Hi. We own the sample analysers we run in hospital labs, and we pay for every repair, so I want our own miniature motorised slide: a 16 mm coreless planetary gear motor that drives a small carriage back and forth. It pushes a 2.5 kg tray that has its own guide rails. Some analysers lift the tray upright, so count on 25 N of push, at 15 mm/s or better, over at least 70 mm of usable stroke. Expect about 500 out-and-back strokes a day, indoors, in air up to 40 °C. If the tray jams, the slide must survive stalling until the controller notices.

It goes in a slot 175 mm long, 22 mm deep from the mounting face and 20 mm wide, cable aside, and should stay under 120 g. It bolts to a flat plate with four M2 screws, 12 mm apart across and 100.5 mm apart lengthways. Some machines hold it by either side instead, with one M2 screw per end at the same 100.5 mm, 6.5 mm in from the mounting face. The tray link takes four M1.6 screws on either side of the carriage, 10 mm apart along the travel and 11.5 mm across it. The controller gives 12 V both ways on two wires, 3 W continuous, plus 5 V, and counts two pulse channels through a six-way plug at 1.25 mm pitch. I want steps of 0.02 mm or finer. We always approach from the same side.

We need 500 a year. It's a middle-priced product: no luxury, but a technician should be able to change a worn part with hand tools in a quarter of an hour rather than bin the slide. We have CNC machining, gear cutting, grinding, sheet work, moulding and printing in house, and regular suppliers for castings, pressings, extrusions, heat treatment, plating, springs, electronics and motor parts.

## Design

**1. What the slide must push and survive**

Upright, 2.5 kg weighs 24.5 N, so 25 N along the axis is the working load. The rails carry side loads. A day's 500 double strokes of 70 mm make 70 m, or 1.3 hours of running at 15 mm/s. The hardest steady case is a jam at full voltage, which I work out once the motor is chosen.

**2. Everything on one axis**

A motor folded beside the travel would save length, but a 16 mm motor next to a 17.5 mm frame needs 33.5 mm, and the slot has 22 at most. In line, the drive takes 53.2 mm behind the frame and the whole slide is 159 mm long.

A belt would need its pulley axis across the motor's, and so a right-angle gear. A screw shares the motor's axis.

**3. A steep screw and three gear stages**

The screw is 5/16 inch (7.94 mm) with six starts and a 12.7 mm lead. A single start at the same 2.12 mm pitch would need about a sixth of the gear ratio, but its nut would rub 10.3 mm for each millimetre travelled, against 2.0 mm here (helix length over lead, at 6.9 mm mean diameter). The operator pays for worn nuts, so the steep thread wins. The price is that the load can drive it back.

With an assumed screw efficiency of 63%, 25 N needs 25 × 12.7 / (2π × 0.63) = 80 mN m. Each planetary stage gives 1 + 45/15 = 4:1. Two stages would deliver about 30 mN m, so I use three: 64:1, at an assumed 61%.

| Axis | Needed at 25 N | Available at 3 W |
|---|---|---|
| Motor | 2.05 mN m | 2.6 mN m |
| Screw | 80 mN m | 101 mN m |
| Carriage | 25 N | 31 N |

**4. Gears that fit inside 16 mm**

The ring gear is also the housing. At module 0.3, our finest hob, its tooth roots lie on 14.25 mm and leave a wall of 0.87 mm. Module 0.4 with 12 and 36 teeth would leave 0.3 mm.

Three planets share the load in each stage. They are phosphor bronze on hardened dowels, because we can't grind a hardened 2 mm bore. The last stage is 3.5 mm wide and the others 2 mm, since torque rises more than threefold at each stage. The two intermediate carriers float and are centred by their gears.

**5. A brushed motor for a two-wire controller**

A brushless motor would need a commutating drive that the controller lacks. Here a copper coil cup turns between a fixed neodymium tube and the steel can, with 0.25 mm of air inside it and 0.3 mm outside. It gives 11 mN m an ampere at 22 ohms.

Stalled, it draws 12 / 22 = 0.55 A and makes 5.8 mN m. That becomes 0.23 N m at the screw and 71 N at the carriage, or 85 N on fresh grease. I size the structure for 85 N. A lasting 0.3 A would put 0.3² × 22 = 2 W into the cold coil but draw 3.6 W at 12 V, so the controller must limit lasting current to 0.25 A.

**6. One bearing takes the thrust**

A separate gearhead shaft and coupling would add length, joints and play. Instead the screw is the gearhead's output shaft: the last carrier sits on a 3.5 mm hexagon at its end, held by an M2 screw.

A 4 × 11 × 4 bearing, clamped in the front flange, takes thrust both ways. It is rated at 350 N static, and 85 N of thrust with up to 38 N of side load from the nut's foot counts as 0.5 × 85 + 0.6 × 38 = 65 N. The far end floats in a flanged 5 × 9 × 3 bearing. Behind that, a shim and circlip with 0.1 mm of play stop thrust from spreading the end plates further. In a jam against the far plate this bearing can take most of the 85 N: at worst the same 65 N, against about 168 N static for its size.

**7. A one-piece frame that also guides the nut**

Three plates screwed together would put two joints between the bearing bores and the nut's track. One milled aluminium U has none. The mounting pitch of 100.5 mm puts the M2 holes at the middle of two 3.5 mm plates, so the frame is 104 mm long with 97 mm clear inside.

If the nut jams against the far plate, up to 85 N acts 9.75 mm from the middle of the 16 × 2.5 mm base: 829 / 16.7 = 50 MPa in bending, far below the alloy's yield of about 275 MPa.

The acetal nut's foot runs 0.1 mm above the base, which keeps it from turning. Plate tops stand 8.5 mm above the axis, the nut 8 mm and the motor 8 mm, so both clear a flat mounting plate.

**8. A gear motor that unscrews**

Mounting screws inside the channel would be hard to reach past the screw. The front flange has an M10 × 0.5 nose that screws into the motor plate, and the 7.94 mm screw passes through that thread. Undoing the nose and the circlip frees gear motor, screw and nut.

**9. Counting at the motor**

A 14-pole magnet on the motor's rear shaft passes two Hall latches, giving 28 counts a turn. Through 64:1 and the lead that is 141 counts a millimetre. A linear scale read from the nut would need a moving cable. There are no limit switches: the slide homes on the motor plate at 3 V, then stays 1 mm off both plates.

**Making, at 500 a year**

- Frame: milled from bar and anodised, with threads and fits masked.
- Screw: turned in 303, with the hexagon milled. We can't roll this thread, so it is cut and polished.
- Nut: milled and turned in acetal.
- Front flange, lock ring, rear flange, carriers, bearing sleeve, terminal posts: turned, then drilled, milled or broached.
- Ring gear: turned, then broached, which needs a bore open at both ends.
- Planets, suns, pinion: turned and hobbed, with 0.2 mm chamfers on the tooth ends so that they slide into mesh by hand.
- Motor can: turned, with its rim rolled over the brush cap after fitting.
- Motor shaft: turned, hardened and ground. Its collar is only turned.
- Rotor hub and brush cap: moulded, as both must insulate.
- Brushes and separating washer: laser-cut; the brushes are then bent.
- Encoder sleeve and lid: turned and anodised, with the sleeve's openings milled.
- Encoder board: a printed circuit with its parts placed and soldered.
- Bought: bearings, bushes, thrust washers, dowels, grooved pins, magnets, coil, commutator, varistor, circlip, shim, screws, ribbon, plug and potting resin.

**Cable**

One six-core ribbon serves the slide, and nothing electric moves with the nut. Two cores enter through holes in the encoder sleeve and feed the motor; four enter a notch and serve the encoder. Resin seals and grips them.

**Assembly**

1. Build the rotor. Fit it in the sleeve and can, and set 0.05 mm of end play with the collar.
2. Fit the brush cap, time it and roll the rim. Press on the pinion and screw on the rear flange.
3. Clamp the output bearing in the front flange, put the screw through and fasten the last carrier.
4. Lay the separating washer on the rear flange, screw the empty ring gear on over it, drop in the greased stages and the output, and pin the front flange.
5. Fit encoder sleeve, wires, board, magnet and lid. Pot the exits.
6. Press the far bearing into the frame and set the greased nut on the base.
7. Run the screw through the motor plate and nut, tighten the nose to 2 N m with thread-locking compound, then fit shim and circlip.

**Check against the brief**

- Push of 25 N: 31 N calculated at 3 W. The efficiencies are to be tested.
- 15 mm/s: about 22 mm/s calculated at 25 N, or 18 with the coil at 90 °C, of which the controller allows 17 mm/s (see Stall); to be tested with them.
- Stroke of 70 mm: met, 97 − 18 − 2 = 77 mm.
- Slot of 175 × 22 × 20 mm: met, 159 × 19.5 × 17.5 mm.
- 120 g: met by estimate, about 100 g from the volumes.
- 12 V, 3 W: met, 12 × 0.25 A = 3 W.
- Steps of 0.02 mm: met, 0.007 mm. The thread has about 0.1 mm of play, which approaching from one side takes up.
- Mounting and tray link: met, M2 at 12 × 100.5 mm on top and 8.5 − 2 = 6.5 mm in on either side, and four M1.6 a side at 10 × 11.5 mm.
- Plug: six ways at 1.25 mm, but its make and pin order are still to be matched to the controller's socket.
- Stall: the bearing and frame sums hold at 85 N, and the stalled 0.23 N m puts only about 35 MPa on the screw's hexagon; the sums for teeth and nut thread are still to be made. To be tested on the whole drive, where the coil takes 12² / 22 = 6.5 W until the current is cut. That heats its 2.1 g of copper by about 8 K a second, so we must ask how soon the controller notices. Homing at 3 V lands with an estimated 90 N, which counts as 69 N on the output bearing. Hitting a plate at full speed is worse, an estimated 370 N, and may dent the far bearing and bronze teeth. A tray that jams dead at speed can hurt the teeth as badly, so the analyser's controller has still to be set to hold the carriage to 17 mm/s, or 2,400 counts a second, half its unloaded 34 mm/s, which halves the blow to about 185 N. Whether teeth and bearing survive that is to be tested before any slide is released.
- 40 °C air: to be tested. I expect about 90 °C in the motor at rated current, with a magnet good for 120 °C.
- 500 strokes a day: brush and nut life to be tested.
- Repair in a quarter of an hour: to be tested. The gear motor is changed as one unit. With a round collar, undoing the nose would take a soft-jawed clamp, so the 3 mm collar has two flats 15 mm apart for a spanner up to 2.5 mm thick.
- Middle price: not costed; suppliers' prices and our machining times are still to be added up.
- No brake: missed for upright machines. Without power, an upright load above roughly 1.5 kg sinks. That is the price of the low-wear screw, but the 2.5 kg tray could come down on a hand. Before a slide goes into an upright machine, a spring beside the rails must carry enough of the tray's weight that it stays up with the power off, which is to be tested on fresh grease. It has to carry at least 2.5 − 1.5 = 1 kg, or about 10 N, over the whole stroke. Its exact force and its fixings on tray and machine are still to be worked out from the analyser's own drawings. The model doesn't have this spring.

design.py (build123d, millimetres) builds the pieces and their assembly, and ends with product, the parts list, where each made piece names the folder of its shop programs. Its other words: bodies: what moves as one, the first standing still; joins: how the copies of a body hold; joints: a tree, each at 0 in the pose drawn; stops: copies that meet at the end of a range; couples: gears, screws, belts and cables; cables: drawn only; order: each copy with the way it comes from, and how far; show: about six seconds of the product at work; planet: wheels on a carrier; in_place: wound, tied or threaded where it sits; yearly: how many are made in a year; spec: the ratings, loads, sizes and flows of such a product; drives: what moves each axis; tools: tool points with their payload. Part 1 of 2:

FILE: design.py
"""Miniature linear slide: 16 mm coreless motor, encoder, 64:1 planetary gearhead and lead screw in a U-frame.

 x runs along the screw from the gearhead's face.
Round pieces are built about their own z, which points along the product's x; their x is the product's y."""
import math

from build123d import *


INCH = 25.4
DRIVE_D = 16
LEAD_IN = 0.3  # on bores, spigots and shaft ends
EDGE = 0.15  # on small pieces and outside seams
PRESS = 0.02  # interference, steel in steel
FINE_PRESS = 0.01  # of p6 shaft and pins in 2 H7, near the fit's tight end: a hoop stress of 690 MPa in hubs that yield at 750
SPIGOT_PRESS = 0.04  # interference of the bearing sleeve in the can; spigot and bore are each held to 0.01
SLIP = 0.02  # pilots and sockets
BOND, MOULD_PLAY = 0.1, 0.15  # clearance of bonded seats, and of seats on moulded pieces
END_PLAY = 0.05  # of the rotor, set by its collar
M2, M2_CORE, M2_PITCH = 2, 1.6, 0.4
M16, M16_CORE, M16_CLEAR, M16_PITCH = 1.6, 1.25, 1.8, 0.35
FINE_PITCH = 0.5  # of the gearhead's M10, M12 and M15 threads
RELIEF_W, RELIEF_OVER = 0.9, 0.1  # the groove that an inside thread runs out in, and its diameter over the thread's
DRILL_POINT = 118

# Frame
FRAME_L = 104
PLATE_T, PLATE_W, PLATE_TOP = 3.5, 17.5, 8.5
BASE_T, BASE_W, BASE_GAP = 2.5, 16, 8.5  # BASE_GAP: axis to the base's inner face
AXIS_Z = PLATE_W / 2
SIDE_HOLE_Y, SIDE_THREAD, SIDE_DRILL = 2, 2.4, 3.1  # depths
TOP_HOLE_PITCH, TOP_THREAD, TOP_DRILL = 12, 3, 3.8  # depths
MOUTH = 0.2  # countersink of tapped holes
TRACK_BREAK, TRACK_BREAK_X, TRACK_BREAK_OUT = 0.3, 7, 0.15  # chamfer on the base's inner edges: size, start, and its cutter's point beside the edge
NOSE_THREAD, NOSE_L, NOSE_BORE, NOSE_RELIEF = 10, 3.4, 6.2, (9.2, 1.1)  # the gearhead's nose screws into the motor plate

# Ball bearings: bore, outside, width, flange. The screw runs in these two only: located in the gearhead, floating in the far plate.
# Both plates' bores lie within 0.05 of their place over the nut's track, which tilts it 0.001 rad, a third of what the bearings allow.
B694 = (4, 11, 4)  # static rating 350 N
MF95 = (5, 9, 3, 10.2)
BEARING_FLANGE_T = 0.6
FAR_SEAT_D = MF95[1] - 0.01  # N7
FAR_RECESS_D = 10.4
WEB_T, RACE_RELIEF = 1.7, (9.4, 0.3)  # in front of the output bearing, and the recess that clears its shields
SHIM_D, SHIM_T, CLIP_PLAY = 7, 0.3, 0.1  # shim and circlip behind the far bearing keep thrust from opening the frame further than this play
CLIP_T, CLIP_GROOVE, CLIP_SLOT, CLIP_LAND = 0.6, 4.8, 0.7, 0.8  # DIN 471, shaft 5
CLIP_LUG, CLIP_BACK, CLIP_HOLE, CLIP_LUG_W, CLIP_GAP = 2.5, 1.1, 1, 1.7, 0.8
CLIP_X = FRAME_L + SHIM_T + CLIP_PLAY

# Lead screw, which is the gearhead's output shaft: 5/16 inch, 12 crests an inch, six starts, right hand
SCREW_D, PITCH, STARTS = INCH * 5 / 16, INCH / 12, 6
LEAD = PITCH * STARTS
THREAD_DEPTH, THREAD_ANGLE, ROOT_W = 1, 40, 1  # cut and polished, since no machine here rolls such a thread
SCREW_X = -WEB_T  # its shoulder on the output bearing
NECK_D, NECK_L = 5.6, 5.5
THREAD_END = FRAME_L - PLATE_T - SCREW_X
CLIP_FLANK = CLIP_X + CLIP_T - SCREW_X
SCREW_L = CLIP_FLANK + CLIP_LAND
JOURNAL_D = MF95[0] - SLIP  # floats in the far bearing
HEX_AF, HEX_L, HEX_UNDER = 3.5, 3.9, 0.1  # drives the screw; it starts just inside the bearing, so that the carrier clamps the inner ring
END_SCREW_L, END_HEAD_D, END_SINK, END_THREAD, END_DRILL = 5, 4.48, 4.6, 4.5, 5.4  # ISO 10642 M2 holds the carrier on

# Nut; its foot and thread leave 0.2 toward the base, of which its own sizes take 0.05 at most and the screw's place 0.05
NUT_L, NUT_W, NUT_TOP, NUT_GAP = 18, 12, 8, 0.1
NUT_X = SCREW_X + 25.5 * PITCH
NUT_BORE, NUT_TIP_GAP, NUT_GROOVE_W = 6.3, 0.1, 0.42
NUT_HOLES, NUT_THREAD, NUT_DRILL = (11.5, 10), 3.2, 3.9  # in both side faces

# Gearhead: three stages of 1 + 45 / 15 = 4:1
GEARHEAD_L, COLLAR_L = 27, 3
COLLAR_AF = 15  # two flats on the collar, for a thin spanner that turns the nose
MODULE, PRESSURE_ANGLE, BACKLASH = 0.3, 20, 0.02  # the finest hob
SUN_TEETH, RING_TEETH, PLANETS = 15, 45, 3  # planets have the sun's count
STAGE = 1 + RING_TEETH / SUN_TEETH
GEAR_D = MODULE * (SUN_TEETH + 2)
ORBIT = MODULE * SUN_TEETH
RING_TIP_D, RING_ROOT_D = 13.1, MODULE * (RING_TEETH + 2.5)
TOOTH_LEAD_IN = 0.2  # on the teeth's ends, which are slid into mesh by hand
SPIGOT_D, SPIGOT_L, SKIRT_L = 14.8, 5, 5.2
REAR_THREAD, REAR_SEAM = 15, 0.05  # the ring screws on the rear flange until it clamps the washer, just short of the motor
RING_L = GEARHEAD_L - COLLAR_L - REAR_SEAM
RING_PIN_D, RING_PIN_L, RING_PIN_AT, RING_PIN_ANGLE, RING_PIN_SUNK, RING_PIN_HOLE = 1.2, 2, 1.6, 44, 0.05, 1.5
LOCK_THREAD, LOCK_T, LOCK_KEY, BEARING_PROUD = 12, 2.3, 8, 0.1  # the lock ring clamps the output bearing's outer ring
PIN_HOLE, PIN_MOUTH, PLANET_BORE = 2, 2.3, 2.03
PIN_D = PIN_HOLE + FINE_PRESS  # stock dowels, 2 p6
CARRIER_D, CARRIER_T, OUTPUT_T, OUTPUT_BOSS = 12.6, 2, 2.5, (6, 2.6)
NARROW, WIDE, GEAR_GAP = 2, 3.5, 0.1  # face widths
SUN_STUB_D, SUN_STUB_L = 3, 1.9
PINION_L, PINION_BACK = 2.4, 0.2  # its end stays clear of the floating first carrier
WASHER_D, WASHER_BORE, WASHER_T = 14.3, 5.6, 0.3
BEARING_X = -WEB_T - B694[2]  # rear faces from here on
OUTPUT_X = BEARING_X - OUTPUT_BOSS[1] - OUTPUT_T
STAGE3_X = OUTPUT_X - GEAR_GAP - WIDE
CARRIER2_X = STAGE3_X - GEAR_GAP - CARRIER_T
STAGE2_X = CARRIER2_X - GEAR_GAP - NARROW
CARRIER1_X = STAGE2_X - GEAR_GAP - CARRIER_T
STAGE1_X = CARRIER1_X - GEAR_GAP - NARROW
WASHER_X = STAGE1_X - GEAR_GAP - WASHER_T
REAR_FLANGE_L = WASHER_X + GEARHEAD_L
CARRIER2_TURN = 2 * 360 / SUN_TEETH

# Motor
MOTOR_X, CAN_L, CAN_BORE, CAN_SEAT_D = -GEARHEAD_L, 15.5, 13.4, 14
CAN_REAR_D, RIM_L, ROLL_L = 15.2, 0.7, 0.45  # the rear seat, whose rim is rolled over the brush cap
MOTOR_PILOT_D, MOTOR_PILOT_H, MOTOR_CIRCLE = 6, 1, 10
MOTOR_SCREW_GRIP, MOTOR_SCREW_RECESS = 2, 3.3
SLEEVE_FLANGE_T, SLEEVE_STEP, SLEEVE_D = 2.5, (7, 0.6), 5.5
MAGNET_D, MAGNET_L = 10.5, 8
SLEEVE_L = SLEEVE_FLANGE_T + SLEEVE_STEP[1] + MAGNET_L  # behind the motor's face
SHAFT_BORE = 2  # in pinion and collar; the smallest reamer
SHAFT_D = SHAFT_BORE + FINE_PRESS
FLAT_DEPTH, FLAT_L, FLAT_AT = 0.25, 1, 0.3  # on the shaft, inside the hub that is moulded round it
BUSH_D, BUSH_L, BUSH_FLANGE = 4, 3, (5, 0.5)
BUSH_BORE = SHAFT_D + 0.02  # as the pin that presses it in leaves it
THRUST_BORE, THRUST_D, THRUST_T = 2.2, 5, 0.3
LOCK_COLLAR_D, LOCK_COLLAR_L = 4, 1.5
COIL_D, COIL_BORE, COIL_L = 12.8, 11, 9.5
HUB_T, HUB_FLANGE, HUB_CROWN = 1.6, (11.8, 0.8), (8.4, 0.3)  # slots in the crown clock the commutator by its tangs
HUB_X = MOTOR_X - SLEEVE_L - BUSH_FLANGE[1] - THRUST_T - HUB_T
COMMUTATOR_D, COMMUTATOR_L, COMMUTATOR_RING = 4.2, 3.1, (5.2, 0.5)  # sold assembled and trued to 0.01, bars between ribs under a tight ring
SEGMENTS, SEGMENT_T, SEGMENT_ARC, RIB_H = 5, 0.2, 66, 0.1
SEGMENT_FIRST = 180 / SEGMENTS
TANG_W, TANG_R, TANG_SLOT, TAP_NOTCH_R = 0.9, 5.3, 1, 5.55  # each of the coil's taps comes through a notch in the hub's rim to its tang
VARISTOR = (5.35, 7.8, 0.5)  # bore, outside, thickness; it quenches the sparks
BRUSH_CAP_X = MOTOR_X - CAN_L
CAP_FRONT_L, CAP_REAR_L, CAP_FLOOR_T, CAP_ROOM_D = 1.5, 1.7, 1.2, 12.4
CAP_HOLE_D = 5  # passes the thin tube that holds the brushes apart while the cap goes on
CAP_FILLET = 0.35
CAP_FLOOR_X = BRUSH_CAP_X - RIM_L - CAP_REAR_L + CAP_FLOOR_T
POST_R, POST_HEAD, POST_D, POST_TIP = 4.8, (2, 2), 1.4, (0.9, 1.4)
POST_FLAT, POST_SUNK = 0.75, 0.4  # the head's flat sets the brush's angle, and keys the post in the cap's floor
POST_PLAY = 0.05  # in the cap, filled with epoxy
BRUSH_T, FINGERS, FINGER_W, FINGER_GAP, FINGER_L = 0.08, 3, 0.4, 0.2, 4.8
BRUSH_W = FINGERS * (FINGER_W + FINGER_GAP) - FINGER_GAP
BRUSH_INLAY = (1.5, 0.03)  # width and depth of the band of silver-palladium that is rolled into the strip where the fingers touch
BRUSH_AT = POST_HEAD[1] - BRUSH_W  # its edge is flush with the post's top
BRUSH_ROOT, BRUSH_BEND_R, BRUSH_OFFSET, BRUSH_PAST = 1.3, 0.4, 1.1, 0.8
BRUSH_FREE = 9  # degrees that the leaf is bent further than it sits: 0.8 at the commutator, 0.08 N, 260 MPa
BRUSH_LEAN = math.degrees(math.asin((COMMUTATOR_D / 2 - BRUSH_OFFSET) / POST_R))
BRUSH_L = POST_R * math.cos(math.radians(BRUSH_LEAN)) + BRUSH_PAST

# Encoder
HOOD_X, HOOD_L, HOOD_BORE = BRUSH_CAP_X - RIM_L, 10, 14.6
CAP_D, CAP_SPIGOT_D = CAN_REAR_D - MOULD_PLAY, HOOD_BORE - MOULD_PLAY
LID_D, LID_T = 15.2, 0.8
WIRE_HOLE_D, WIRE_HOLE_AT, WIRE_HOLE_ANGLE = 2.8, 3.1, 33  # either side of the notch
WIRE_SEAL_R = (HOOD_BORE + DRIVE_D) / 4
NOTCH_W, NOTCH_L, NOTCH_R = 5.2, 5.2, 0.8
BLOB_W, BLOB_L, BLOB_H, BLOB_R = 6.6, 5.6, 0.6, 1.6
BOARD_D, BOARD_T, BOARD_HOLE, BOARD_POST_HOLE = 14.4, 0.8, 2.6, 1.1
BOARD_X = HOOD_X - 4.1  # its face toward the motor
PAD_R = 5.3  # wire pads
POST_L = CAP_FLOOR_X - BOARD_X
CODE_MAGNET_D, CODE_MAGNET_BORE, CODE_MAGNET_T, CODE_MAGNET_GAP = 10, 2.05, 1.5, 2.2  # gap to the board: about 20 mT at latches that need 5
SHAFT_X = BOARD_X - BOARD_T - CODE_MAGNET_GAP - CODE_MAGNET_T
PINION_X = STAGE1_X + NARROW - PINION_BACK - PINION_L
SHAFT_L = PINION_X + PINION_L - SHAFT_X

# Ribbon and plug
WIRE_D, WIRE_PITCH, CORES = 1.1, 1.27, 6
WIRE_X = BOARD_X - BOARD_T - WIRE_D / 2
PLUG_L, PLUG_W, PLUG_H, PLUG_CELL, PLUG_PITCH = 4, 9.4, 3.2, 2.5, 1.25  # crimp housing, six ways
PLUG_AT, PLUG_HEADING = (112, -74), -27


def polar(radius, degrees):
    return Vector(radius * math.cos(math.radians(degrees)), radius * math.sin(math.radians(degrees)))


def contour(corners):
    """The (diameter, z) points of a turned outline. A third number chamfers that corner."""
    points = []
    for k, (d, z, *size) in enumerate(corners):
        if not size:
            points.append((d, z))
            continue
        for next_d, next_z, *_ in (corners[k - 1], corners[(k + 1) % len(corners)]):
            run = math.hypot((next_d - d) / 2, next_z - z)
            points.append((d + (next_d - d) * size[0] / run, z + (next_z - z) * size[0] / run))
    return points


def half_section(*corners):
    """The face that is revolved about z."""
    return Face(Wire.make_polygon([(d / 2, 0, z) for d, z in contour(corners)]))


def ring_section(bore, outside, z0, z1):
    return half_section((bore, z0), (outside, z0), (outside, z1), (bore, z1))


def drill_point(d):
    return d / 2 / math.tan(math.radians(DRILL_POINT / 2))


def tapped_hole(major, core, thread, depth, mouth=MOUTH):
    """A blind tapped hole down from z = 0: countersink, thread, core and drill point."""
    rim = [(major + 2 * mouth, 0), (major, -mouth)] if mouth else [(major, 0)]
    return Solid.revolve(half_section((0, 0), *rim, (major, -thread), (core, -thread), (core, -depth), (0, -depth - drill_point(core))), 360, Axis.Z)


def involute_teeth(teeth, root_d, tip_d, thinner):
    """A face with involute teeth, the first on +x. thinner: taken off each tooth on the pitch circle."""
    pitch_r = MODULE * teeth / 2
    base_r = pitch_r * math.cos(math.radians(PRESSURE_ANGLE))

    def unwound(r):
        angle = math.acos(min(base_r / r, 1))
        return math.tan(angle) - angle

    def half(r):
        return math.degrees((math.pi * MODULE / 2 - thinner) / 2 / pitch_r + unwound(pitch_r) - unwound(r))

    root_r, tip_r, step = root_d / 2, tip_d / 2, 360 / teeth
    foot_r = max(root_r, base_r)
    edges = []
    for k in range(teeth):
        middle = k * step
        for side in (-1, 1):
            edges.append(Edge.make_three_point_arc(*(polar(r, middle + side * half(r)) for r in (foot_r, pitch_r, tip_r))))
            if foot_r > root_r:
                edges.append(Edge.make_line(*(polar(r, middle + side * half(r)) for r in (root_r, foot_r))))
        edges.append(Edge.make_three_point_arc(*(polar(tip_r, middle + side * half(tip_r)) for side in (-1, 0, 1))))
        edges.append(Edge.make_three_point_arc(*(polar(root_r, middle + a) for a in (half(root_r), step / 2, step - half(root_r)))))
    return Face(Wire(edges))


def gear_face():
    return involute_teeth(SUN_TEETH, MODULE * (SUN_TEETH - 2.5), GEAR_D, BACKLASH)


def ring_gaps():
    """The broach's section: the gaps between the ring's teeth, with the bore."""
    return involute_teeth(RING_TEETH, RING_TIP_D, RING_ROOT_D, -BACKLASH)


def thread_groove(floor_d, mouth_d, floor_w):
    """One turn of a right-hand groove that starts on +x at z = 0."""
    mouth_w = floor_w + abs(mouth_d - floor_d) * math.tan(math.radians(THREAD_ANGLE / 2))
    section = half_section((floor_d, -floor_w / 2), (mouth_d, -mouth_w / 2), (mouth_d, mouth_w / 2), (floor_d, floor_w / 2))
    return Solid.sweep(section, Wire([Edge.make_helix(LEAD, LEAD, floor_d / 2)]), is_frenet=True)


# ---------------------------------------------------------------- frame, screw and nut

PLATE_MIDDLES = (PLATE_T / 2, FRAME_L - PLATE_T / 2)
TRACK_BREAK_DEPTH = TRACK_BREAK + TRACK_BREAK_OUT


def make_frame():
    with BuildPart() as frame:
        with BuildSketch(Plane.YZ):
            with Locations((-BASE_GAP, 0)):
                Rectangle(BASE_T, BASE_W, align=(Align.MAX, Align.CENTER))
        extrude(amount=FRAME_L)
        with BuildSketch(Plane.YZ, Plane.YZ.offset(FRAME_L - PLATE_T)):
            with Locations((-BASE_GAP, 0)):
                Rectangle(BASE_GAP + PLATE_TOP, PLATE_W, align=(Align.MIN, Align.CENTER))
        extrude(amount=PLATE_T)
        near_bore = half_section((0, 0), (NOSE_THREAD + 2 * MOUTH, 0), (NOSE_THREAD, MOUTH), (NOSE_THREAD, PLATE_T), (0, PLATE_T))
        revolve(Plane.YZ * near_bore, Axis.X, mode=Mode.SUBTRACT)
        seat = -BEARING_FLANGE_T
        far_bore = half_section((0, 0), (FAR_RECESS_D + 2 * MOUTH, 0), (FAR_RECESS_D, -MOUTH), (FAR_RECESS_D, seat), (FAR_SEAT_D + 2 * LEAD_IN, seat),
                                (FAR_SEAT_D, seat - LEAD_IN), (FAR_SEAT_D, -PLATE_T), (0, -PLATE_T))
        revolve(Plane.YZ.offset(FRAME_L) * far_bore, Axis.X, mode=Mode.SUBTRACT)
        vee, edges = TRACK_BREAK_DEPTH, [side * (BASE_W / 2 + TRACK_BREAK_OUT) for side in (1, -1)]
        with BuildSketch(Plane.YZ.offset(TRACK_BREAK_X)):
            with Locations([(-BASE_GAP, z) for z in edges]):
                Polygon((-vee, 0), (0, -vee), (0, vee), align=None)
        extrude(amount=FRAME_L - 2 * TRACK_BREAK_X, mode=Mode.SUBTRACT)
        with Locations([Plane((x, -BASE_GAP - vee / 2, z), z_dir=(0, 1, 0)) for x in (TRACK_BREAK_X, FRAME_L - TRACK_BREAK_X) for z in edges]):
            Cone(0, vee, vee, mode=Mode.SUBTRACT)
        for x in PLATE_MIDDLES:
            for side in (1, -1):
                with Locations(Plane((x, SIDE_HOLE_Y, side * PLATE_W / 2), z_dir=(0, 0, side))):
                    add(tapped_hole(M2, M2_CORE, SIDE_THREAD, SIDE_DRILL), mode=Mode.SUBTRACT)
                with Locations(Plane((x, PLATE_TOP, side * TOP_HOLE_PITCH / 2), z_dir=(0, 1, 0))):
                    add(tapped_hole(M2, M2_CORE, TOP_THREAD, TOP_DRILL), mode=Mode.SUBTRACT)
    return frame.part


SCREW_ROOT_D = SCREW_D - 2 * THREAD_DEPTH
SCREW_END_CHAMFER = 0.6
SCREW_TAIL = HEX_UNDER - B694[2] - HEX_L
SCREW_SECTION = [(0, SCREW_TAIL), (B694[0], SCREW_TAIL, LEAD_IN), (B694[0], 0), (NECK_D, 0), (NECK_D, NECK_L), (SCREW_D, NECK_L, SCREW_END_CHAMFER),
                 (SCREW_D, THREAD_END, SCREW_END_CHAMFER), (JOURNAL_D, THREAD_END), (JOURNAL_D, SCREW_L, LEAD_IN), (0, SCREW_L)]


def make_lead_screw():
    with BuildPart() as screw:
        revolve(half_section(*SCREW_SECTION), Axis.Z)
        revolve(ring_section(CLIP_GROOVE, SCREW_D, CLIP_FLANK - CLIP_SLOT, CLIP_FLANK), Axis.Z, mode=Mode.SUBTRACT)
        with BuildSketch(Plane.XY.offset(SCREW_TAIL)):
            Circle(SCREW_D / 2)
            RegularPolygon((HEX_AF - SLIP) / 2, 6, major_radius=False, mode=Mode.SUBTRACT)
        extrude(amount=HEX_L, mode=Mode.SUBTRACT)
        with Locations(Plane((0, 0, SCREW_TAIL), z_dir=(0, 0, -1))):
            add(tapped_hole(M2, M2_CORE, END_THREAD, END_DRILL), mode=Mode.SUBTRACT)
        groove = thread_groove(SCREW_ROOT_D, SCREW_D + 0.4, ROOT_W)
        for turn in range(-1, math.ceil(THREAD_END / LEAD)):
            with Locations([(0, 0, start * PITCH + turn * LEAD) for start in range(STARTS)]):
                add(groove, mode=Mode.SUBTRACT, clean=False)
    return screw.part


NUT_MAJOR_D = SCREW_D + 2 * NUT_TIP_GAP
NUT_MOUTH_D = 9.4


def make_nut():
    with BuildPart() as nut:
        with BuildSketch():
            with Locations((NUT_TOP, 0)):
                Rectangle(NUT_TOP + BASE_GAP - NUT_GAP, NUT_W, align=(Align.MAX, Align.CENTER))
        extrude(amount=NUT_L / 2, both=True)
        end, sink = NUT_L / 2, (NUT_MOUTH_D - NUT_BORE) / 2
        revolve(half_section((0, end), (NUT_MOUTH_D, end), (NUT_BORE, end - sink), (NUT_BORE, sink - end), (NUT_MOUTH_D, -end), (0, -end)), Axis.Z, mode=Mode.SUBTRACT)
        with Locations([Plane((0, side * NUT_W / 2, 0), x_dir=(1, 0, 0), z_dir=(0, side, 0)) for side in (1, -1)]):
            with GridLocations(*NUT_HOLES, 2, 2):
                add(tapped_hole(M16, M16_CORE, NUT_THREAD, NUT_DRILL, mouth=0), mode=Mode.SUBTRACT)
        groove = thread_groove(NUT_MAJOR_D, NUT_BORE - 0.4, NUT_GROOVE_W)
        for turn in (-2, -1, 0):
            with Locations([(0, 0, start * PITCH + turn * LEAD) for start in range(STARTS)]):
                add(groove, mode=Mode.SUBTRACT, clean=False)
    return nut.part


# ---------------------------------------------------------------- gearhead

SPIGOT_END, SEAT_END = -COLLAR_L - SPIGOT_L, BEARING_X + BEARING_PROUD


def front_flange_section(thread_d=LOCK_THREAD):
    floor = RACE_RELIEF[1] - WEB_T
    return [(NOSE_BORE, NOSE_L, EDGE), (NOSE_THREAD, NOSE_L, LEAD_IN), (NOSE_THREAD, 0), (DRIVE_D, 0, LEAD_IN), (DRIVE_D, -COLLAR_L, EDGE), (SPIGOT_D - SLIP, -COLLAR_L),
            (SPIGOT_D - SLIP, SPIGOT_END, LEAD_IN), (thread_d, SPIGOT_END, 0.1 + (LOCK_THREAD - thread_d) / 2), (thread_d, SEAT_END), (B694[1], SEAT_END, EDGE), (B694[1], -WEB_T),
            (RACE_RELIEF[0], -WEB_T), (RACE_RELIEF[0], floor), (NOSE_BORE, floor)]


def make_front_flange():
    with BuildPart() as flange:
        revolve(half_section(*front_flange_section()), Axis.Z)
        revolve(ring_section(NOSE_RELIEF[0], DRIVE_D, 0, NOSE_RELIEF[1]), Axis.Z, mode=Mode.SUBTRACT)
        with BuildSketch(Plane.XY.offset(-COLLAR_L)):
            Circle(DRIVE_D)
            Rectangle(3 * DRIVE_D, COLLAR_AF, mode=Mode.SUBTRACT)
        extrude(amount=COLLAR_L, mode=Mode.SUBTRACT)
        revolve(ring_section(B694[1], LOCK_THREAD + RELIEF_OVER, SEAT_END - RELIEF_W, SEAT_END), Axis.Z, mode=Mode.SUBTRACT)
        with Locations([Plane((side * SPIGOT_D / 2, 0, -COLLAR_L - RING_PIN_AT), z_dir=(side, 0, 0)) for side in (1, -1)]):
            Hole(RING_PIN_D / 2, RING_PIN_HOLE)
    return flange.part


LOCK_RING_SECTION = [(LOCK_KEY, 0), (LOCK_THREAD, 0, LEAD_IN), (LOCK_THREAD, LOCK_T, LEAD_IN), (RACE_RELIEF[0], LOCK_T), (RACE_RELIEF[0], LOCK_T - RACE_RELIEF[1]),
                     (LOCK_KEY, LOCK_T - RACE_RELIEF[1])]


def make_lock_ring():
    with BuildPart() as ring:
        revolve(half_section(*LOCK_RING_SECTION), Axis.Z)
        with BuildSketch():
            RegularPolygon(LOCK_KEY / 2, 6, major_radius=False)
        extrude(amount=LOCK_T, mode=Mode.SUBTRACT)
    return ring.part


WASHER_SEAT = WASHER_X + COLLAR_L  # where the rear flange's thread ends in the ring
WASHER_SEAT_D = REAR_THREAD - FINE_PITCH


def ring_gear_section(thread_d=REAR_THREAD):
    bore, teeth_end = RING_TIP_D - 0.1, WASHER_SEAT + WASHER_T
    step = [(thread_d, WASHER_SEAT), (WASHER_SEAT_D, WASHER_SEAT)] if thread_d > WASHER_SEAT_D else []
    return [(SPIGOT_D, 0, EDGE), (DRIVE_D, 0, 0.1), (DRIVE_D, -RING_L, 0.1), (thread_d, -RING_L, 0.05 + (REAR_THREAD - thread_d) / 2), *step, (WASHER_SEAT_D, teeth_end),
            (bore, teeth_end), (bore, -SKIRT_L, LEAD_IN), (SPIGOT_D, -SKIRT_L)]


def make_ring_gear():
    with BuildPart() as ring:
        revolve(half_section(*ring_gear_section()), Axis.Z)
        revolve(ring_section(WASHER_SEAT_D, REAR_THREAD + RELIEF_OVER, WASHER_SEAT - RELIEF_W, WASHER_SEAT), Axis.Z, mode=Mode.SUBTRACT)
        extrude(ring_gaps(), amount=RING_L, dir=(0, 0, -1), mode=Mode.SUBTRACT)
        with BuildSketch(Plane((0, 0, -RING_PIN_AT), z_dir=polar(1, RING_PIN_ANGLE))):
            Circle(RING_PIN_D / 2)
        extrude(amount=DRIVE_D, both=True, mode=Mode.SUBTRACT)
    return ring.part


OUTPUT_L, OUTPUT_MOUTH = OUTPUT_T + OUTPUT_BOSS[1], 4.2
OUTPUT_SECTION = [(HEX_AF, 0, (END_SINK - HEX_AF) / 2), (CARRIER_D, 0, EDGE), (CARRIER_D, OUTPUT_T, EDGE), (OUTPUT_BOSS[0], OUTPUT_T), (OUTPUT_BOSS[0], OUTPUT_L, 0.1),
                  (HEX_AF, OUTPUT_L, (OUTPUT_MOUTH - HEX_AF) / 2)]


def make_output_carrier():
    with BuildPart() as carrier:
        revolve(half_section(*OUTPUT_SECTION), Axis.Z)
        with BuildSketch():
            RegularPolygon(HEX_AF / 2, 6, major_radius=False)
        extrude(amount=OUTPUT_L, mode=Mode.SUBTRACT)
        with Locations(Rot(180, 0, 0)):
            with PolarLocations(ORBIT, PLANETS):
                CounterSinkHole(PIN_HOLE / 2, PIN_MOUTH / 2, OUTPUT_T, counter_sink_angle=90)
    return carrier.part


CARRIER_SECTION = [(SUN_STUB_D, 0), (CARRIER_D, 0, EDGE), (CARRIER_D, CARRIER_T, EDGE), (SUN_STUB_D, CARRIER_T, EDGE)]


def make_carrier_plate():
    with BuildPart() as plate:
        revolve(half_section(*CARRIER_SECTION), Axis.Z)
        with Locations(Rot(180, 0, 0)):
            with PolarLocations(ORBIT, PLANETS):
                CounterSinkHole(PIN_HOLE / 2, PIN_MOUTH / 2, CARRIER_T, counter_sink_angle=90)
    return plate.part


def bored_blank(width, bore):
    return [(bore, 0, EDGE), (GEAR_D, 0, TOOTH_LEAD_IN), (GEAR_D, width, TOOTH_LEAD_IN), (bore, width, EDGE)]


def sun_blank(width):
    return [(0, width + GEAR_GAP), (GEAR_D, width + GEAR_GAP, TOOTH_LEAD_IN), (GEAR_D, 0), (SUN_STUB_D + PRESS, 0), (SUN_STUB_D + PRESS, -SUN_STUB_L, EDGE), (0, -SUN_STUB_L)]


def spur_gear(blank):
    with BuildPart() as gear:
        revolve(half_section(*blank), Axis.Z)
        extrude(gear_face(), amount=2 * WIDE, both=True, mode=Mode.INTERSECT)
    return gear.part


def make_planet():
    return spur_gear(bored_blank(NARROW, PLANET_BORE))


def make_output_planet():
    return spur_gear(bored_blank(WIDE, PLANET_BORE))


def make_pinion():
    return spur_gear(bored_blank(PINION_L, SHAFT_BORE))


def make_middle_sun():
    return spur_gear(sun_blank(NARROW))


def make_output_sun():
    return spur_gear(sun_blank(WIDE))


def plain_ring(bore, outside, length):
    with BuildPart() as ring:
        with BuildSketch():
            Circle(outside / 2)
            Circle(bore / 2, mode=Mode.SUBTRACT)
        extrude(amount=length)
    return ring.part


def make_separating_washer():
    return plain_ring(WASHER_BORE, WASHER_D, WASHER_T)


REAR_FLANGE_SECTION = [(MOTOR_PILOT_D, 0, LEAD_IN), (REAR_THREAD, 0, LEAD_IN), (REAR_THREAD, REAR_FLANGE_L, LEAD_IN), (MOTOR_PILOT_D, REAR_FLANGE_L)]


def make_rear_flange():
    with BuildPart() as flange:
        revolve(half_section(*REAR_FLANGE_SECTION), Axis.Z)
        with Locations((0, 0, REAR_FLANGE_L)):
            with PolarLocations(MOTOR_CIRCLE / 2, 2):
                CounterBoreHole(M16_CLEAR / 2, MOTOR_SCREW_RECESS / 2, REAR_FLANGE_L - MOTOR_SCREW_GRIP)
    return flange.part


# ---------------------------------------------------------------- motor

def can_section(rolled):
    """The rear rim is turned straight, and rolled in over the brush cap's cone after fitting."""
    end, seat = -CAN_L - RIM_L, CAP_FRONT_L - CAN_L
    if rolled:
        neck_d, foot = CAP_SPIGOT_D + DRIVE_D - CAN_REAR_D, -CAN_L - ROLL_L
        rim = [(DRIVE_D, -CAN_L), (neck_d, foot), (neck_d, end), (CAP_SPIGOT_D, end, 0.1), (CAP_SPIGOT_D, foot), (CAN_REAR_D, -CAN_L)]
    else:
        rim = [(DRIVE_D, end), (CAN_REAR_D, end, 0.1)]
    return [(CAN_SEAT_D, 0, LEAD_IN), (DRIVE_D, 0, 0.1), *rim, (CAN_REAR_D, seat), (CAN_BORE, seat), (CAN_BORE, -SLEEVE_FLANGE_T), (CAN_SEAT_D, -SLEEVE_FLANGE_T)]


def make_motor_can(rolled=True):
    with BuildPart() as can:
        revolve(half_section(*can_section(rolled)), Axis.Z)
    return can.part


MAGNET_SEAT = -SLEEVE_FLANGE_T - SLEEVE_STEP[1]
SLEEVE_SECTION = [(BUSH_D, MOTOR_PILOT_H, EDGE), (MOTOR_PILOT_D - SLIP, MOTOR_PILOT_H, EDGE), (MOTOR_PILOT_D - SLIP, 0), (CAN_SEAT_D + SPIGOT_PRESS, 0, EDGE),
                  (CAN_SEAT_D + SPIGOT_PRESS, -SLEEVE_FLANGE_T, EDGE), (SLEEVE_STEP[0], -SLEEVE_FLANGE_T), (SLEEVE_STEP[0], MAGNET_SEAT),
                  (SLEEVE_D - BOND, MAGNET_SEAT), (SLEEVE_D - BOND, -SLEEVE_L, EDGE), (BUSH_D, -SLEEVE_L, EDGE)]


def make_bearing_sleeve():
    with BuildPart() as sleeve:
        revolve(half_section(*SLEEVE_SECTION), Axis.Z)
        with PolarLocations(MOTOR_CIRCLE / 2, 2):
            Hole(M16 / 2)
    return sleeve.part


SHAFT_SECTION = [(0, 0), (SHAFT_D, 0, LEAD_IN), (SHAFT_D, SHAFT_L, LEAD_IN), (0, SHAFT_L)]
FLAT_FACE, FLAT_Z = SHAFT_D / 2 - FLAT_DEPTH, HUB_X + FLAT_AT - SHAFT_X


def make_motor_shaft():
    with BuildPart() as shaft:
        revolve(half_section(*SHAFT_SECTION), Axis.Z)
        with Locations((FLAT_FACE, 0, FLAT_Z)):
            Box(FLAT_DEPTH, SHAFT_D, FLAT_L, align=(Align.MIN, Align.CENTER, Align.MIN), mode=Mode.SUBTRACT)
    return shaft.part


LOCK_COLLAR_SECTION = [(SHAFT_BORE, 0, EDGE), (LOCK_COLLAR_D, 0, EDGE), (LOCK_COLLAR_D, LOCK_COLLAR_L, EDGE), (SHAFT_BORE, LOCK_COLLAR_L, EDGE)]


def make_shaft_collar():
    with BuildPart() as collar:
        revolve(half_section(*LOCK_COLLAR_SECTION), Axis.Z)
    return collar.part


def make_rotor_hub():
    crown_bore, crown_h = HUB_CROWN
    with BuildPart() as hub:
        revolve(half_section((SHAFT_D, HUB_T), (COIL_BORE - MOULD_PLAY, HUB_T, EDGE), (COIL_BORE - MOULD_PLAY, HUB_FLANGE[1]), HUB_FLANGE, (HUB_FLANGE[0], -crown_h),
                             (crown_bore, -crown_h), (crown_bore, 0), (SHAFT_D, 0)), Axis.Z)
        with Locations((FLAT_FACE, 0, FLAT_AT)):
            Box(2 * FLAT_DEPTH, SHAFT_D, FLAT_L, align=(Align.MIN, Align.CENTER, Align.MIN))
        for from_r, top in ((COMMUTATOR_D / 2, 0), (TAP_NOTCH_R, HUB_FLANGE[1])):
            with BuildSketch(Plane.XY.offset(top)):
                with PolarLocations(from_r, SEGMENTS, SEGMENT_FIRST):
                    Rectangle(HUB_FLANGE[0] / 2, TANG_SLOT, align=(Align.MIN, Align.CENTER))
            extrude(amount=-top - crown_h, mode=Mode.SUBTRACT)
    return hub.part


POST_SECTION = [(0, POST_HEAD[1]), POST_HEAD, (POST_HEAD[0], -POST_SUNK), (POST_D, -POST_SUNK), (POST_D, -POST_L), (POST_TIP[0], -POST_L),
                (POST_TIP[0], -POST_L - POST_TIP[1], EDGE), (0, -POST_L - POST_TIP[1])]
POST_PLACES = [Rot(0, 0, angle) * Pos(0, POST_R, 0) * Rot(0, 0, BRUSH_LEAN) for angle in (0, 180)]
CAP_CONE_Z = -ROLL_L * MOULD_PLAY / (CAN_REAR_D - CAP_SPIGOT_D)


def make_terminal_post():
    with BuildPart() as post:
        revolve(half_section(*POST_SECTION), Axis.Z)
        with BuildSketch(Plane.XY.offset(-POST_SUNK)):
            with Locations((0, POST_FLAT)):
                Rectangle(POST_HEAD[0], POST_HEAD[0], align=(Align.CENTER, Align.MIN))
        extrude(amount=POST_SUNK + POST_HEAD[1], mode=Mode.SUBTRACT)
    return post.part


def make_brush_cap():
    rear = -RIM_L - CAP_REAR_L
    floor = rear + CAP_FLOOR_T
    with BuildPart() as cap:
        revolve(half_section((CAP_ROOM_D, CAP_FRONT_L), (CAP_D, CAP_FRONT_L, LEAD_IN), (CAP_D, CAP_CONE_Z), (CAP_SPIGOT_D, -ROLL_L),
                             (CAP_SPIGOT_D, rear, LEAD_IN), (CAP_HOLE_D, rear), (CAP_HOLE_D, floor), (CAP_ROOM_D, floor)), Axis.Z)
        fillet(cap.edges().filter_by(GeomType.CIRCLE).filter_by(lambda e: abs(e.radius - CAP_ROOM_D / 2) < 0.01).sort_by(Axis.Z)[0], CAP_FILLET)
        seats = [Plane(Pos(0, 0, floor) * place) for place in POST_PLACES]
        with BuildSketch(*seats):
            Circle((POST_HEAD[0] + POST_PLAY) / 2)
            with Locations((0, POST_FLAT)):
                Rectangle(POST_HEAD[0], POST_HEAD[0], align=(Align.CENTER, Align.MIN), mode=Mode.SUBTRACT)
        extrude(amount=-POST_SUNK, mode=Mode.SUBTRACT)
        with Locations(seats):
            Hole((POST_D + POST_PLAY) / 2, CAP_FLOOR_T)
    return cap.part


BRUSH_BEND = Vector(BRUSH_OFFSET - BRUSH_BEND_R, POST_FLAT - BRUSH_BEND_R)  # its centre


def make_brush():
    """The root lies on the flat of the post at the origin; the fingers run along -y on the +x side."""
    root_x, outside = BRUSH_BEND.X - BRUSH_ROOT, BRUSH_OFFSET + BRUSH_T
    with BuildPart() as brush:
        with BuildSketch():
            with BuildLine():
                Polyline((BRUSH_OFFSET, BRUSH_BEND.Y), (BRUSH_OFFSET, -BRUSH_L), (outside, -BRUSH_L), (outside, BRUSH_BEND.Y))
                CenterArc(BRUSH_BEND, BRUSH_BEND_R + BRUSH_T, 0, 90)
                Polyline((BRUSH_BEND.X, POST_FLAT + BRUSH_T), (root_x, POST_FLAT + BRUSH_T), (root_x, POST_FLAT), (BRUSH_BEND.X, POST_FLAT))
                CenterArc(BRUSH_BEND, BRUSH_BEND_R, 0, 90)
            make_face()
        extrude(amount=BRUSH_W)
        with BuildSketch(Plane.YZ):
            with Locations((-BRUSH_L, BRUSH_W / 2)):
                with GridLocations(0, FINGER_W + FINGER_GAP, 1, FINGERS - 1):
                    SlotOverall(2 * FINGER_L, FINGER_GAP)
        extrude(amount=outside, mode=Mode.SUBTRACT)
    return brush.part


# ---------------------------------------------------------------- encoder

def make_encoder_board():
    with BuildPart() as board:
        with BuildSketch():
            Circle(BOARD_D / 2)
            Circle(BOARD_HOLE / 2, mode=Mode.SUBTRACT)
            with PolarLocations(POST_R, 2, 90):
                Circle(BOARD_POST_HOLE / 2, mode=Mode.SUBTRACT)
        extrude(amount=BOARD_T)
    return board.part


NOTCH_PLANE = Plane((0, 0, -HOOD_L), x_dir=(0, 0, 1), z_dir=(-1, 0, 0))
HOOD_SECTION = [(HOOD_BORE, 0, EDGE), (DRIVE_D, 0, 0.1), (DRIVE_D, -HOOD_L, 0.1), (LID_D, -HOOD_L), (LID_D, LID_T - HOOD_L), (HOOD_BORE, LID_T - HOOD_L)]


def make_encoder_sleeve():
    with BuildPart() as sleeve:
        revolve(half_section(*HOOD_SECTION), Axis.Z)
        for side in (1, -1):
            with BuildSketch(Plane((0, 0, -WIRE_HOLE_AT), z_dir=polar(1, 180 + side * WIRE_HOLE_ANGLE))):
                Circle(WIRE_HOLE_D / 2)
            extrude(amount=DRIVE_D, mode=Mode.SUBTRACT)
        with BuildSketch(NOTCH_PLANE):
            RectangleRounded(2 * NOTCH_L, NOTCH_W, NOTCH_R)
        extrude(amount=DRIVE_D, mode=Mode.SUBTRACT)
    return sleeve.part


LID_SECTION = [(0, 0), (LID_D - BOND, 0, 0.1), (LID_D - BOND, LID_T, EDGE), (0, LID_T)]


def make_encoder_lid():
    with BuildPart() as lid:
        revolve(half_section(*LID_SECTION), Axis.Z)
    return lid.part


# ---------------------------------------------------------------- bought parts

def bearing_inner(bore, outside, width, flange=None):
    land = bore + 0.3 * (outside - bore)
    with BuildPart() as ring:
        revolve(half_section((bore, 0, 0.1), (land, 0), (land, -width), (bore, -width, 0.1)), Axis.Z)
        with Locations((0, 0, -width / 2)):
            Torus((bore + outside) / 4, (outside - bore) / 8 + 0.01, mode=Mode.SUBTRACT)
    return ring.part


def bearing_outer(bore, outside, width, flange=None):
    """Outer ring, with any flange at z = 0, the two shields and the balls."""
    shield, race, sunk = bore + 0.3 * (outside - bore) + 0.1, outside - 0.3 * (outside - bore), 0.2
    corner = [(flange, 0), (flange, -BEARING_FLANGE_T), (outside, -BEARING_FLANGE_T)] if flange else [(outside, 0, 0.1)]
    with BuildPart() as ring:
        revolve(half_section((shield, -sunk), (race, -sunk), (race, 0), *corner, (outside, -width, 0.1), (race, -width), (race, sunk - width), (shield, sunk - width)), Axis.Z)
        with Locations((0, 0, -width / 2)):
            Torus((bore + outside) / 4, (outside - bore) / 8)
    return ring.part


def make_circlip():
    inner = CLIP_GROOVE / 2
    across = (CLIP_GAP + CLIP_LUG_W) / 2
    down = math.sqrt((inner + CLIP_LUG - CLIP_HOLE) ** 2 - across**2)
    with BuildPart() as clip:
        with BuildSketch() as flat:
            with Locations((0, 0.2 * CLIP_BACK)):
                Circle(inner + 0.8 * CLIP_BACK)
            with Locations((-across, -0.6 * inner), (across, -0.6 * inner)):
                Rectangle(CLIP_LUG_W, inner + CLIP_LUG, align=(Align.CENTER, Align.MAX))
            Circle(inner + CLIP_LUG, mode=Mode.INTERSECT)
            Circle(inner, mode=Mode.SUBTRACT)
            Rectangle(CLIP_GAP, inner + 2 * CLIP_LUG, align=(Align.CENTER, Align.MAX), mode=Mode.SUBTRACT)
            fillet(flat.vertices(), 0.15 * CLIP_BACK)
            with Locations((-across, -down), (across, -down)):
                Circle(CLIP_HOLE / 2, mode=Mode.SUBTRACT)
        extrude(amount=CLIP_T)
    return clip.part


def pin(d, length):
    with BuildPart() as part:
        revolve(half_section((0, 0), (d, 0, d / 10), (d, length, d / 10), (0, length)), Axis.Z)
    return part.part


def cap_screw(d, length, head_d, key):
    """ISO 4762; the head is as high as the thread is wide."""
    with BuildPart() as screw:
        revolve(half_section((0, d), (head_d, d, d / 10), (head_d, 0), (d, 0), (d, -length, d / 10), (0, -length)), Axis.Z)
        with BuildSketch(Plane.XY.offset(d)):
            RegularPolygon(key / 2, 6, major_radius=False)
        extrude(amount=-0.55 * d, mode=Mode.SUBTRACT)
    return screw.part


def make_carrier_screw():
    """ISO 10642 M2; z = 0 is the top of the head."""
    key, head_h = 1.3, (END_HEAD_D - M2) / 2
    with BuildPart() as screw:
        revolve(half_section((0, 0), (END_HEAD_D, 0), (M2, -head_h), (M2, -END_SCREW_L, M2 / 10), (0, -END_SCREW_L)), Axis.Z)
        with BuildSketch():
            RegularPolygon(key / 2, 6, major_radius=False)
        extrude(amount=-0.7 * head_h, mode=Mode.SUBTRACT)
    return screw.part


CORE_D = COMMUTATOR_D - 2 * SEGMENT_T


def make_commutator_core():
    with BuildPart() as core:
        revolve(half_section((SHAFT_BORE, 0, EDGE), (CORE_D, 0), (CORE_D, -COMMUTATOR_L), (SHAFT_BORE, -COMMUTATOR_L)), Axis.Z)
        with BuildSketch():
            with PolarLocations(CORE_D / 2, SEGMENTS, SEGMENT_FIRST + 180 / SEGMENTS):
                Rectangle(2 * RIB_H, CORE_D * math.sin(math.radians(360 / SEGMENTS - SEGMENT_ARC) / 2))
        extrude(amount=-COMMUTATOR_L)
    return core.part


def make_commutator_segment():
    """A bar about +x, with its tang."""
    with BuildPart() as segment:
        revolve(Rot(0, 0, -SEGMENT_ARC / 2) * ring_section(CORE_D, COMMUTATOR_D, -COMMUTATOR_L, 0), Axis.Z, SEGMENT_ARC)
        with BuildSketch():
            Rectangle(TANG_R, TANG_W, align=(Align.MIN, Align.CENTER))
            Circle(CORE_D / 2, mode=Mode.SUBTRACT)
        extrude(amount=-SEGMENT_T)
    return segment.part


def make_motor_bush():
    outside, end = BUSH_D + PRESS, BUSH_FLANGE[1] - BUSH_L  # sold s7 outside
    with BuildPart() as bush:
        revolve(half_section((BUSH_BORE, BUSH_FLANGE[1], 0.1), BUSH_FLANGE, (BUSH_FLANGE[0], 0), (outside, 0), (outside, end, EDGE), (BUSH_BORE, end, 0.1)), Axis.Z)
    return bush.part

def make_notch_resin():
    """The bead that fills the notch and grips the four encoder cores; it shares the sleeve's origin."""
    with BuildPart() as resin:
        with Locations((-DRIVE_D / 2 - BLOB_H, 0, BLOB_L / 2 - HOOD_L)):
            Box(2.2 * BLOB_R, BLOB_W, BLOB_L, align=(Align.MIN, Align.CENTER, Align.CENTER))
        fillet(resin.edges(), BLOB_R)
        Cylinder(DRIVE_D / 2, 2 * HOOD_L, mode=Mode.SUBTRACT)
        with BuildPart():
            revolve(half_section((LID_D, -HOOD_L), (DRIVE_D, -HOOD_L), (DRIVE_D, 0), (HOOD_BORE, 0), (HOOD_BORE, LID_T - HOOD_L), (LID_D, LID_T - HOOD_L)), Axis.Z)
            with BuildSketch(NOTCH_PLANE):
                RectangleRounded(2 * NOTCH_L, NOTCH_W, NOTCH_R)
            extrude(amount=DRIVE_D, mode=Mode.INTERSECT)
        with BuildSketch(NOTCH_PLANE):
            with Locations((WIRE_X - HOOD_X + HOOD_L + 0.3, 0)):
                RectangleRounded(WIRE_D + 0.7, 3 * WIRE_PITCH + WIRE_D + 0.1, WIRE_D / 2)
        extrude(amount=DRIVE_D, mode=Mode.SUBTRACT)
    return resin.part


def make_hole_resin():
    """The drop that seals a motor wire in its hole, on +x; the wire crosses it aslant."""
    with BuildPart() as resin:
        revolve(ring_section(HOOD_BORE, DRIVE_D - 0.2, -WIRE_HOLE_D, WIRE_HOLE_D), Axis.Z)
        with BuildSketch(Plane.YZ):
            Circle(WIRE_HOLE_D / 2)
        extrude(amount=DRIVE_D, mode=Mode.INTERSECT)
        with BuildSketch(Plane((WIRE_SEAL_R, 0, 0), z_dir=polar(1, WIRE_HOLE_ANGLE))):
            Circle(WIRE_D / 2 + 0.08)
        extrude(amount=WIRE_HOLE_D, both=True, mode=Mode.SUBTRACT)
    return resin.part


def make_plug():
    """The wires enter at x = 0; two keys on top turn it the right way round."""
    with BuildPart() as plug:
        Box(PLUG_L, PLUG_W - 0.8, PLUG_H - 0.6, align=(Align.MIN, Align.CENTER, Align.MIN))
        Box(1, PLUG_W, PLUG_H, align=(Align.MIN, Align.CENTER, Align.MIN))
        with Locations((0, 0, PLUG_H)):
            with GridLocations(0, 4 * PLUG_PITCH, 1, 2):
                Box(PLUG_L - 0.8, 0.7, 0.6, align=(Align.MIN, Align.CENTER, Align.MAX))
        with BuildSketch(Plane.YZ):
            with Locations((0, PLUG_H / 2 - 0.3)):
                with GridLocations(PLUG_PITCH, 0, CORES, 1):
                    Rectangle(WIRE_D, 1.5)
        extrude(amount=PLUG_CELL, mode=Mode.SUBTRACT)
        with BuildSketch(Plane.YZ.offset(PLUG_L)):
            with Locations((0, PLUG_H / 2 - 0.3)):
                with GridLocations(PLUG_PITCH, 0, CORES, 1):
                    Rectangle(0.5, 0.8)
        extrude(amount=-1, mode=Mode.SUBTRACT)
    return plug.part


# ---------------------------------------------------------------- places

DRIVE = Plane((0, 0, AXIS_Z), x_dir=(0, 1, 0), z_dir=(1, 0, 0)).location
TURNED_OVER = Rot(180, 0, 0)


def at(x, radius=0, angle=0, turn=0):
    """A place at x along the drive, radius off the axis at angle from +y toward +z."""
    return DRIVE * Pos(0, 0, x) * Rot(0, 0, angle) * Pos(radius, 0, 0) * Rot(0, 0, turn)


def spot(x, radius=0, angle=0):
    return list(at(x, radius, angle).position)


def outward(angle):
    return Vector(spot(0, 1, angle)) - Vector(spot(0))


def around(count, first=0):
    return [first + k * 360 / count for k in range(count)]


RADIAL = Rot(0, 90, 0)

if __name__ == "__main__":
    planet, output_planet, carrier_plate = make_planet(), make_output_planet(), make_carrier_plate()
    planet_pin, output_pin, ring_pin = pin(PIN_D, CARRIER_T + NARROW), pin(PIN_D, OUTPUT_T + WIDE), pin(RING_PIN_D, RING_PIN_L)
    motor_screw, bush, thrust_washer = cap_screw(M16, 4, 3, 1.5), make_motor_bush(), plain_ring(THRUST_BORE, THRUST_D, THRUST_T)
    segment, post, brush, hole_resin = make_commutator_segment(), make_terminal_post(), make_brush(), make_hole_resin()
    front_thrust = MOTOR_X + MOTOR_PILOT_H + BUSH_FLANGE[1]
    on_tangs = at(HUB_X - SEGMENT_T) * TURNED_OVER
    assembly = Compound(children=[
        Pos(0, 0, AXIS_Z) * make_frame(),  # Frame-1
        at(SCREW_X) * make_lead_screw(),  # Lead screw-1
        at(NUT_X) * make_nut(),  # Nut-1
        at(FRAME_L) * bearing_outer(*MF95),  # Far bearing outer-1
        at(FRAME_L) * bearing_inner(*MF95),  # Far bearing inner-1
        at(FRAME_L) * plain_ring(MF95[0] + 0.05, SHIM_D, SHIM_T),  # Shim-1
        at(CLIP_X) * make_circlip(),  # Circlip-1
        at(0, turn=RING_PIN_ANGLE) * make_front_flange(),  # Front flange-1
        at(-WEB_T) * bearing_outer(*B694),  # Output bearing outer-1
        at(-WEB_T) * bearing_inner(*B694),  # Output bearing inner-1
        at(BEARING_X - LOCK_T) * make_lock_ring(),  # Lock ring-1
        at(-COLLAR_L) * make_ring_gear(),  # Ring gear-1
        *[at(-COLLAR_L - RING_PIN_AT, DRIVE_D / 2 - RING_PIN_SUNK - RING_PIN_L, a) * RADIAL * ring_pin for a in around(2, RING_PIN_ANGLE)],  # Ring pin
        at(OUTPUT_X) * make_output_carrier(),  # Output carrier-1
        at(OUTPUT_X + (END_SINK - END_HEAD_D) / 2) * TURNED_OVER * make_carrier_screw(),  # Carrier screw-1
        *[at(OUTPUT_X - WIDE, ORBIT, a) * output_pin for a in around(PLANETS)],  # Output pin
        *[at(STAGE3_X, ORBIT, a) * output_planet for a in around(PLANETS)],  # Output planet
        at(CARRIER2_X + CARRIER_T) * make_output_sun(),  # Output sun-1
        at(CARRIER1_X + CARRIER_T) * make_middle_sun(),  # Middle sun-1
        *[place * carrier_plate for place in (at(CARRIER1_X), at(CARRIER2_X, turn=CARRIER2_TURN))],  # Carrier plate
        *[at(x - NARROW, ORBIT, a) * planet_pin for x, first in ((CARRIER1_X, 0), (CARRIER2_X, CARRIER2_TURN)) for a in around(PLANETS, first)],  # Planet pin
        *[at(x, ORBIT, a) * planet for x, first in ((STAGE1_X, 0), (STAGE2_X, CARRIER2_TURN)) for a in around(PLANETS, first)],  # Planet
        at(WASHER_X) * make_separating_washer(),  # Separating washer-1
        at(MOTOR_X) * make_rear_flange(),  # Rear flange-1
        *[at(MOTOR_X + MOTOR_SCREW_GRIP, MOTOR_CIRCLE / 2, a) * motor_screw for a in around(2)],  # Motor screw
        at(PINION_X) * make_pinion(),  # Pinion-1
        at(MOTOR_X) * make_motor_can(),  # Motor can-1
        at(MOTOR_X) * make_bearing_sleeve(),  # Bearing sleeve-1
        at(MOTOR_X - SLEEVE_L) * plain_ring(SLEEVE_D, MAGNET_D, MAGNET_L),  # Field magnet-1
        *[place * bush for place in (at(MOTOR_X + MOTOR_PILOT_H), at(MOTOR_X - SLEEVE_L) * TURNED_OVER)],  # Motor bush
        at(SHAFT_X) * make_motor_shaft(),  # Motor shaft-1
        *[at(x) * thrust_washer for x in (front_thrust + END_PLAY, HUB_X + HUB_T)],  # Thrust washer
        at(front_thrust + END_PLAY + THRUST_T) * make_shaft_collar(),  # Shaft collar-1
        at(HUB_X) * make_rotor_hub(),  # Rotor hub-1
        at(HUB_X + HUB_FLANGE[1]) * plain_ring(COIL_BORE, COIL_D, COIL_L),  # Coil cup-1
        at(HUB_X) * make_commutator_core(),  # Commutator core-1
        *[at(HUB_X, turn=a) * segment for a in around(SEGMENTS, SEGMENT_FIRST)],  # Commutator segment
        on_tangs * plain_ring(COMMUTATOR_D, *COMMUTATOR_RING),  # Commutator ring-1
        on_tangs * plain_ring(*VARISTOR),  # Varistor-1
        at(BRUSH_CAP_X) * make_brush_cap(),  # Brush cap-1
        *[at(CAP_FLOOR_X) * place * post for place in POST_PLACES],  # Terminal post
        *[at(CAP_FLOOR_X + BRUSH_AT) * place * brush for place in POST_PLACES],  # Brush
        at(BOARD_X) * TURNED_OVER * make_encoder_board(),  # Encoder board-1
        at(SHAFT_X) * plain_ring(CODE_MAGNET_BORE, CODE_MAGNET_D, CODE_MAGNET_T),  # Encoder magnet-1
        at(HOOD_X) * make_encoder_sleeve(),  # Encoder sleeve-1
        at(HOOD_X - HOOD_L) * make_encoder_lid(),  # Encoder lid-1
        at(HOOD_X) * make_notch_resin(),  # Notch resin-1
        *[at(HOOD_X - WIRE_HOLE_AT) * Rot(flip, 0, 180 - WIRE_HOLE_ANGLE) * hole_resin for flip in (0, 180)],  # Hole resin
        Pos(*PLUG_AT, 0) * Rot(0, 0, PLUG_HEADING) * make_plug(),  # Plug-1
    ])


# ---------------------------------------------------------------- wiring

FOUR_CORES = [(-43.8, -11.9, 8.4, 91), (-39.5, -12.8, 7.4, 96), (-33.5, -14.8, 5.9, 94), (-28, -17.7, 4.7, 88), (-22, -21, 3.8, 82), (-16, -23.7, 3.2, 78)]
RIBBON = [(-9.5, -26, 4.3, 78), (-3, -28.8, 4.2, 75), (4, -32, 4, 62), (12, -34.4, 3.6, 46), (22, -37, 3.5, 38), (34, -40.4, 3.5, 35), (49, -45.4, 3.5, 35),
          (65, -51.8, 3.8, 35), (81, -59, 3.8, 35), (97, -66.4, 2.6, 20)]
GREY_MOTOR_WIRE = [(-45.6, -9.3, 13.2), (-43.3, -12.5, 13.5), (-39.5, -15.5, 12.8), (-31, -19, 9.8), (-24.5, -20.9, 7.5), (-16, -23, 6.3)]
RED_MOTOR_WIRE = [(-45.8, -8.2, 4.7), (-44.4, -9.8, 5.1), (-41.1, -11, 6.4), (-38.3, -11.3, 7.7), (-34, -13.8, 9.2), (-29, -17, 9.2), (-23.5, -19.8, 8.5), (-16, -22.6, 7.6)]
BEND_R = 4


def beside(line, offset):
    """The points of a core that runs offset from a ribbon's middle line."""
    points = []
    for k, (*middle, roll) in enumerate(line):
        ahead = Vector(line[min(k + 1, len(line) - 1)][:2]) - Vector(line[max(k - 1, 0)][:2])
        flat, up, _ = polar(offset, roll)
        points.append(Vector(middle) + Vector(-ahead.Y, ahead.X).normalized() * flat + Vector(0, 0, up))
    return points


def cable(points, d=WIRE_D, finish="#b4b4ba plastic", body="frame"):
    points = [Vector(p) for p in points]
    steps = [(b - a).normalized() for a, b in zip(points, points[1:])]
    ways = [(a + b).normalized() for a, b in zip(steps[:1] + steps, steps + steps[-1:])]
    return {"d": d, "finish": finish, "through": [[body, list(p), list(w)] for p, w in zip(points, ways)]}


def to_plug(core):
    """Core 0 is the red one."""
    way = (CORES - 1) / 2 - core
    plug = Pos(*PLUG_AT, PLUG_H / 2 - 0.3) * Rot(0, 0, PLUG_HEADING)
    return beside(RIBBON, way * WIRE_PITCH) + [(plug * Pos(x, way * PLUG_PITCH, 0)).position for x in (-4, 0, PLUG_CELL)]


def motor_wire(core, side, loop, **look):
    y, z, _ = polar(WIRE_SEAL_R, 180 - side * WIRE_HOLE_ANGLE)
    return cable([(HOOD_X - WIRE_HOLE_AT, along, AXIS_Z + z) for along in (0, y + 1.5, y - 0.3)] + loop + to_plug(core), **look)


def encoder_wire(core):
    offset = (3.5 - core) * WIRE_PITCH
    centre = Vector(WIRE_X + BEND_R, -HOOD_BORE / 2, AXIS_Z + offset)
    return cable([(WIRE_X, -PAD_R, centre.Z), *(centre + polar(BEND_R, a) for a in (180, 205, 230))] + beside(FOUR_CORES, offset) + to_plug(core))


def coil_tap(angle):
    notch, behind = (TAP_NOTCH_R + HUB_FLANGE[0] / 2) / 2, HUB_X - SEGMENT_T - 0.05
    way = [(HUB_X + HUB_FLANGE[1], notch), (HUB_X + 0.2, notch), (behind, TANG_R - 0.1), (behind, TANG_R - 0.7)]
    return cable([spot(x, r, angle) for x, r in way], d=0.1, finish="copper", body="rotor")
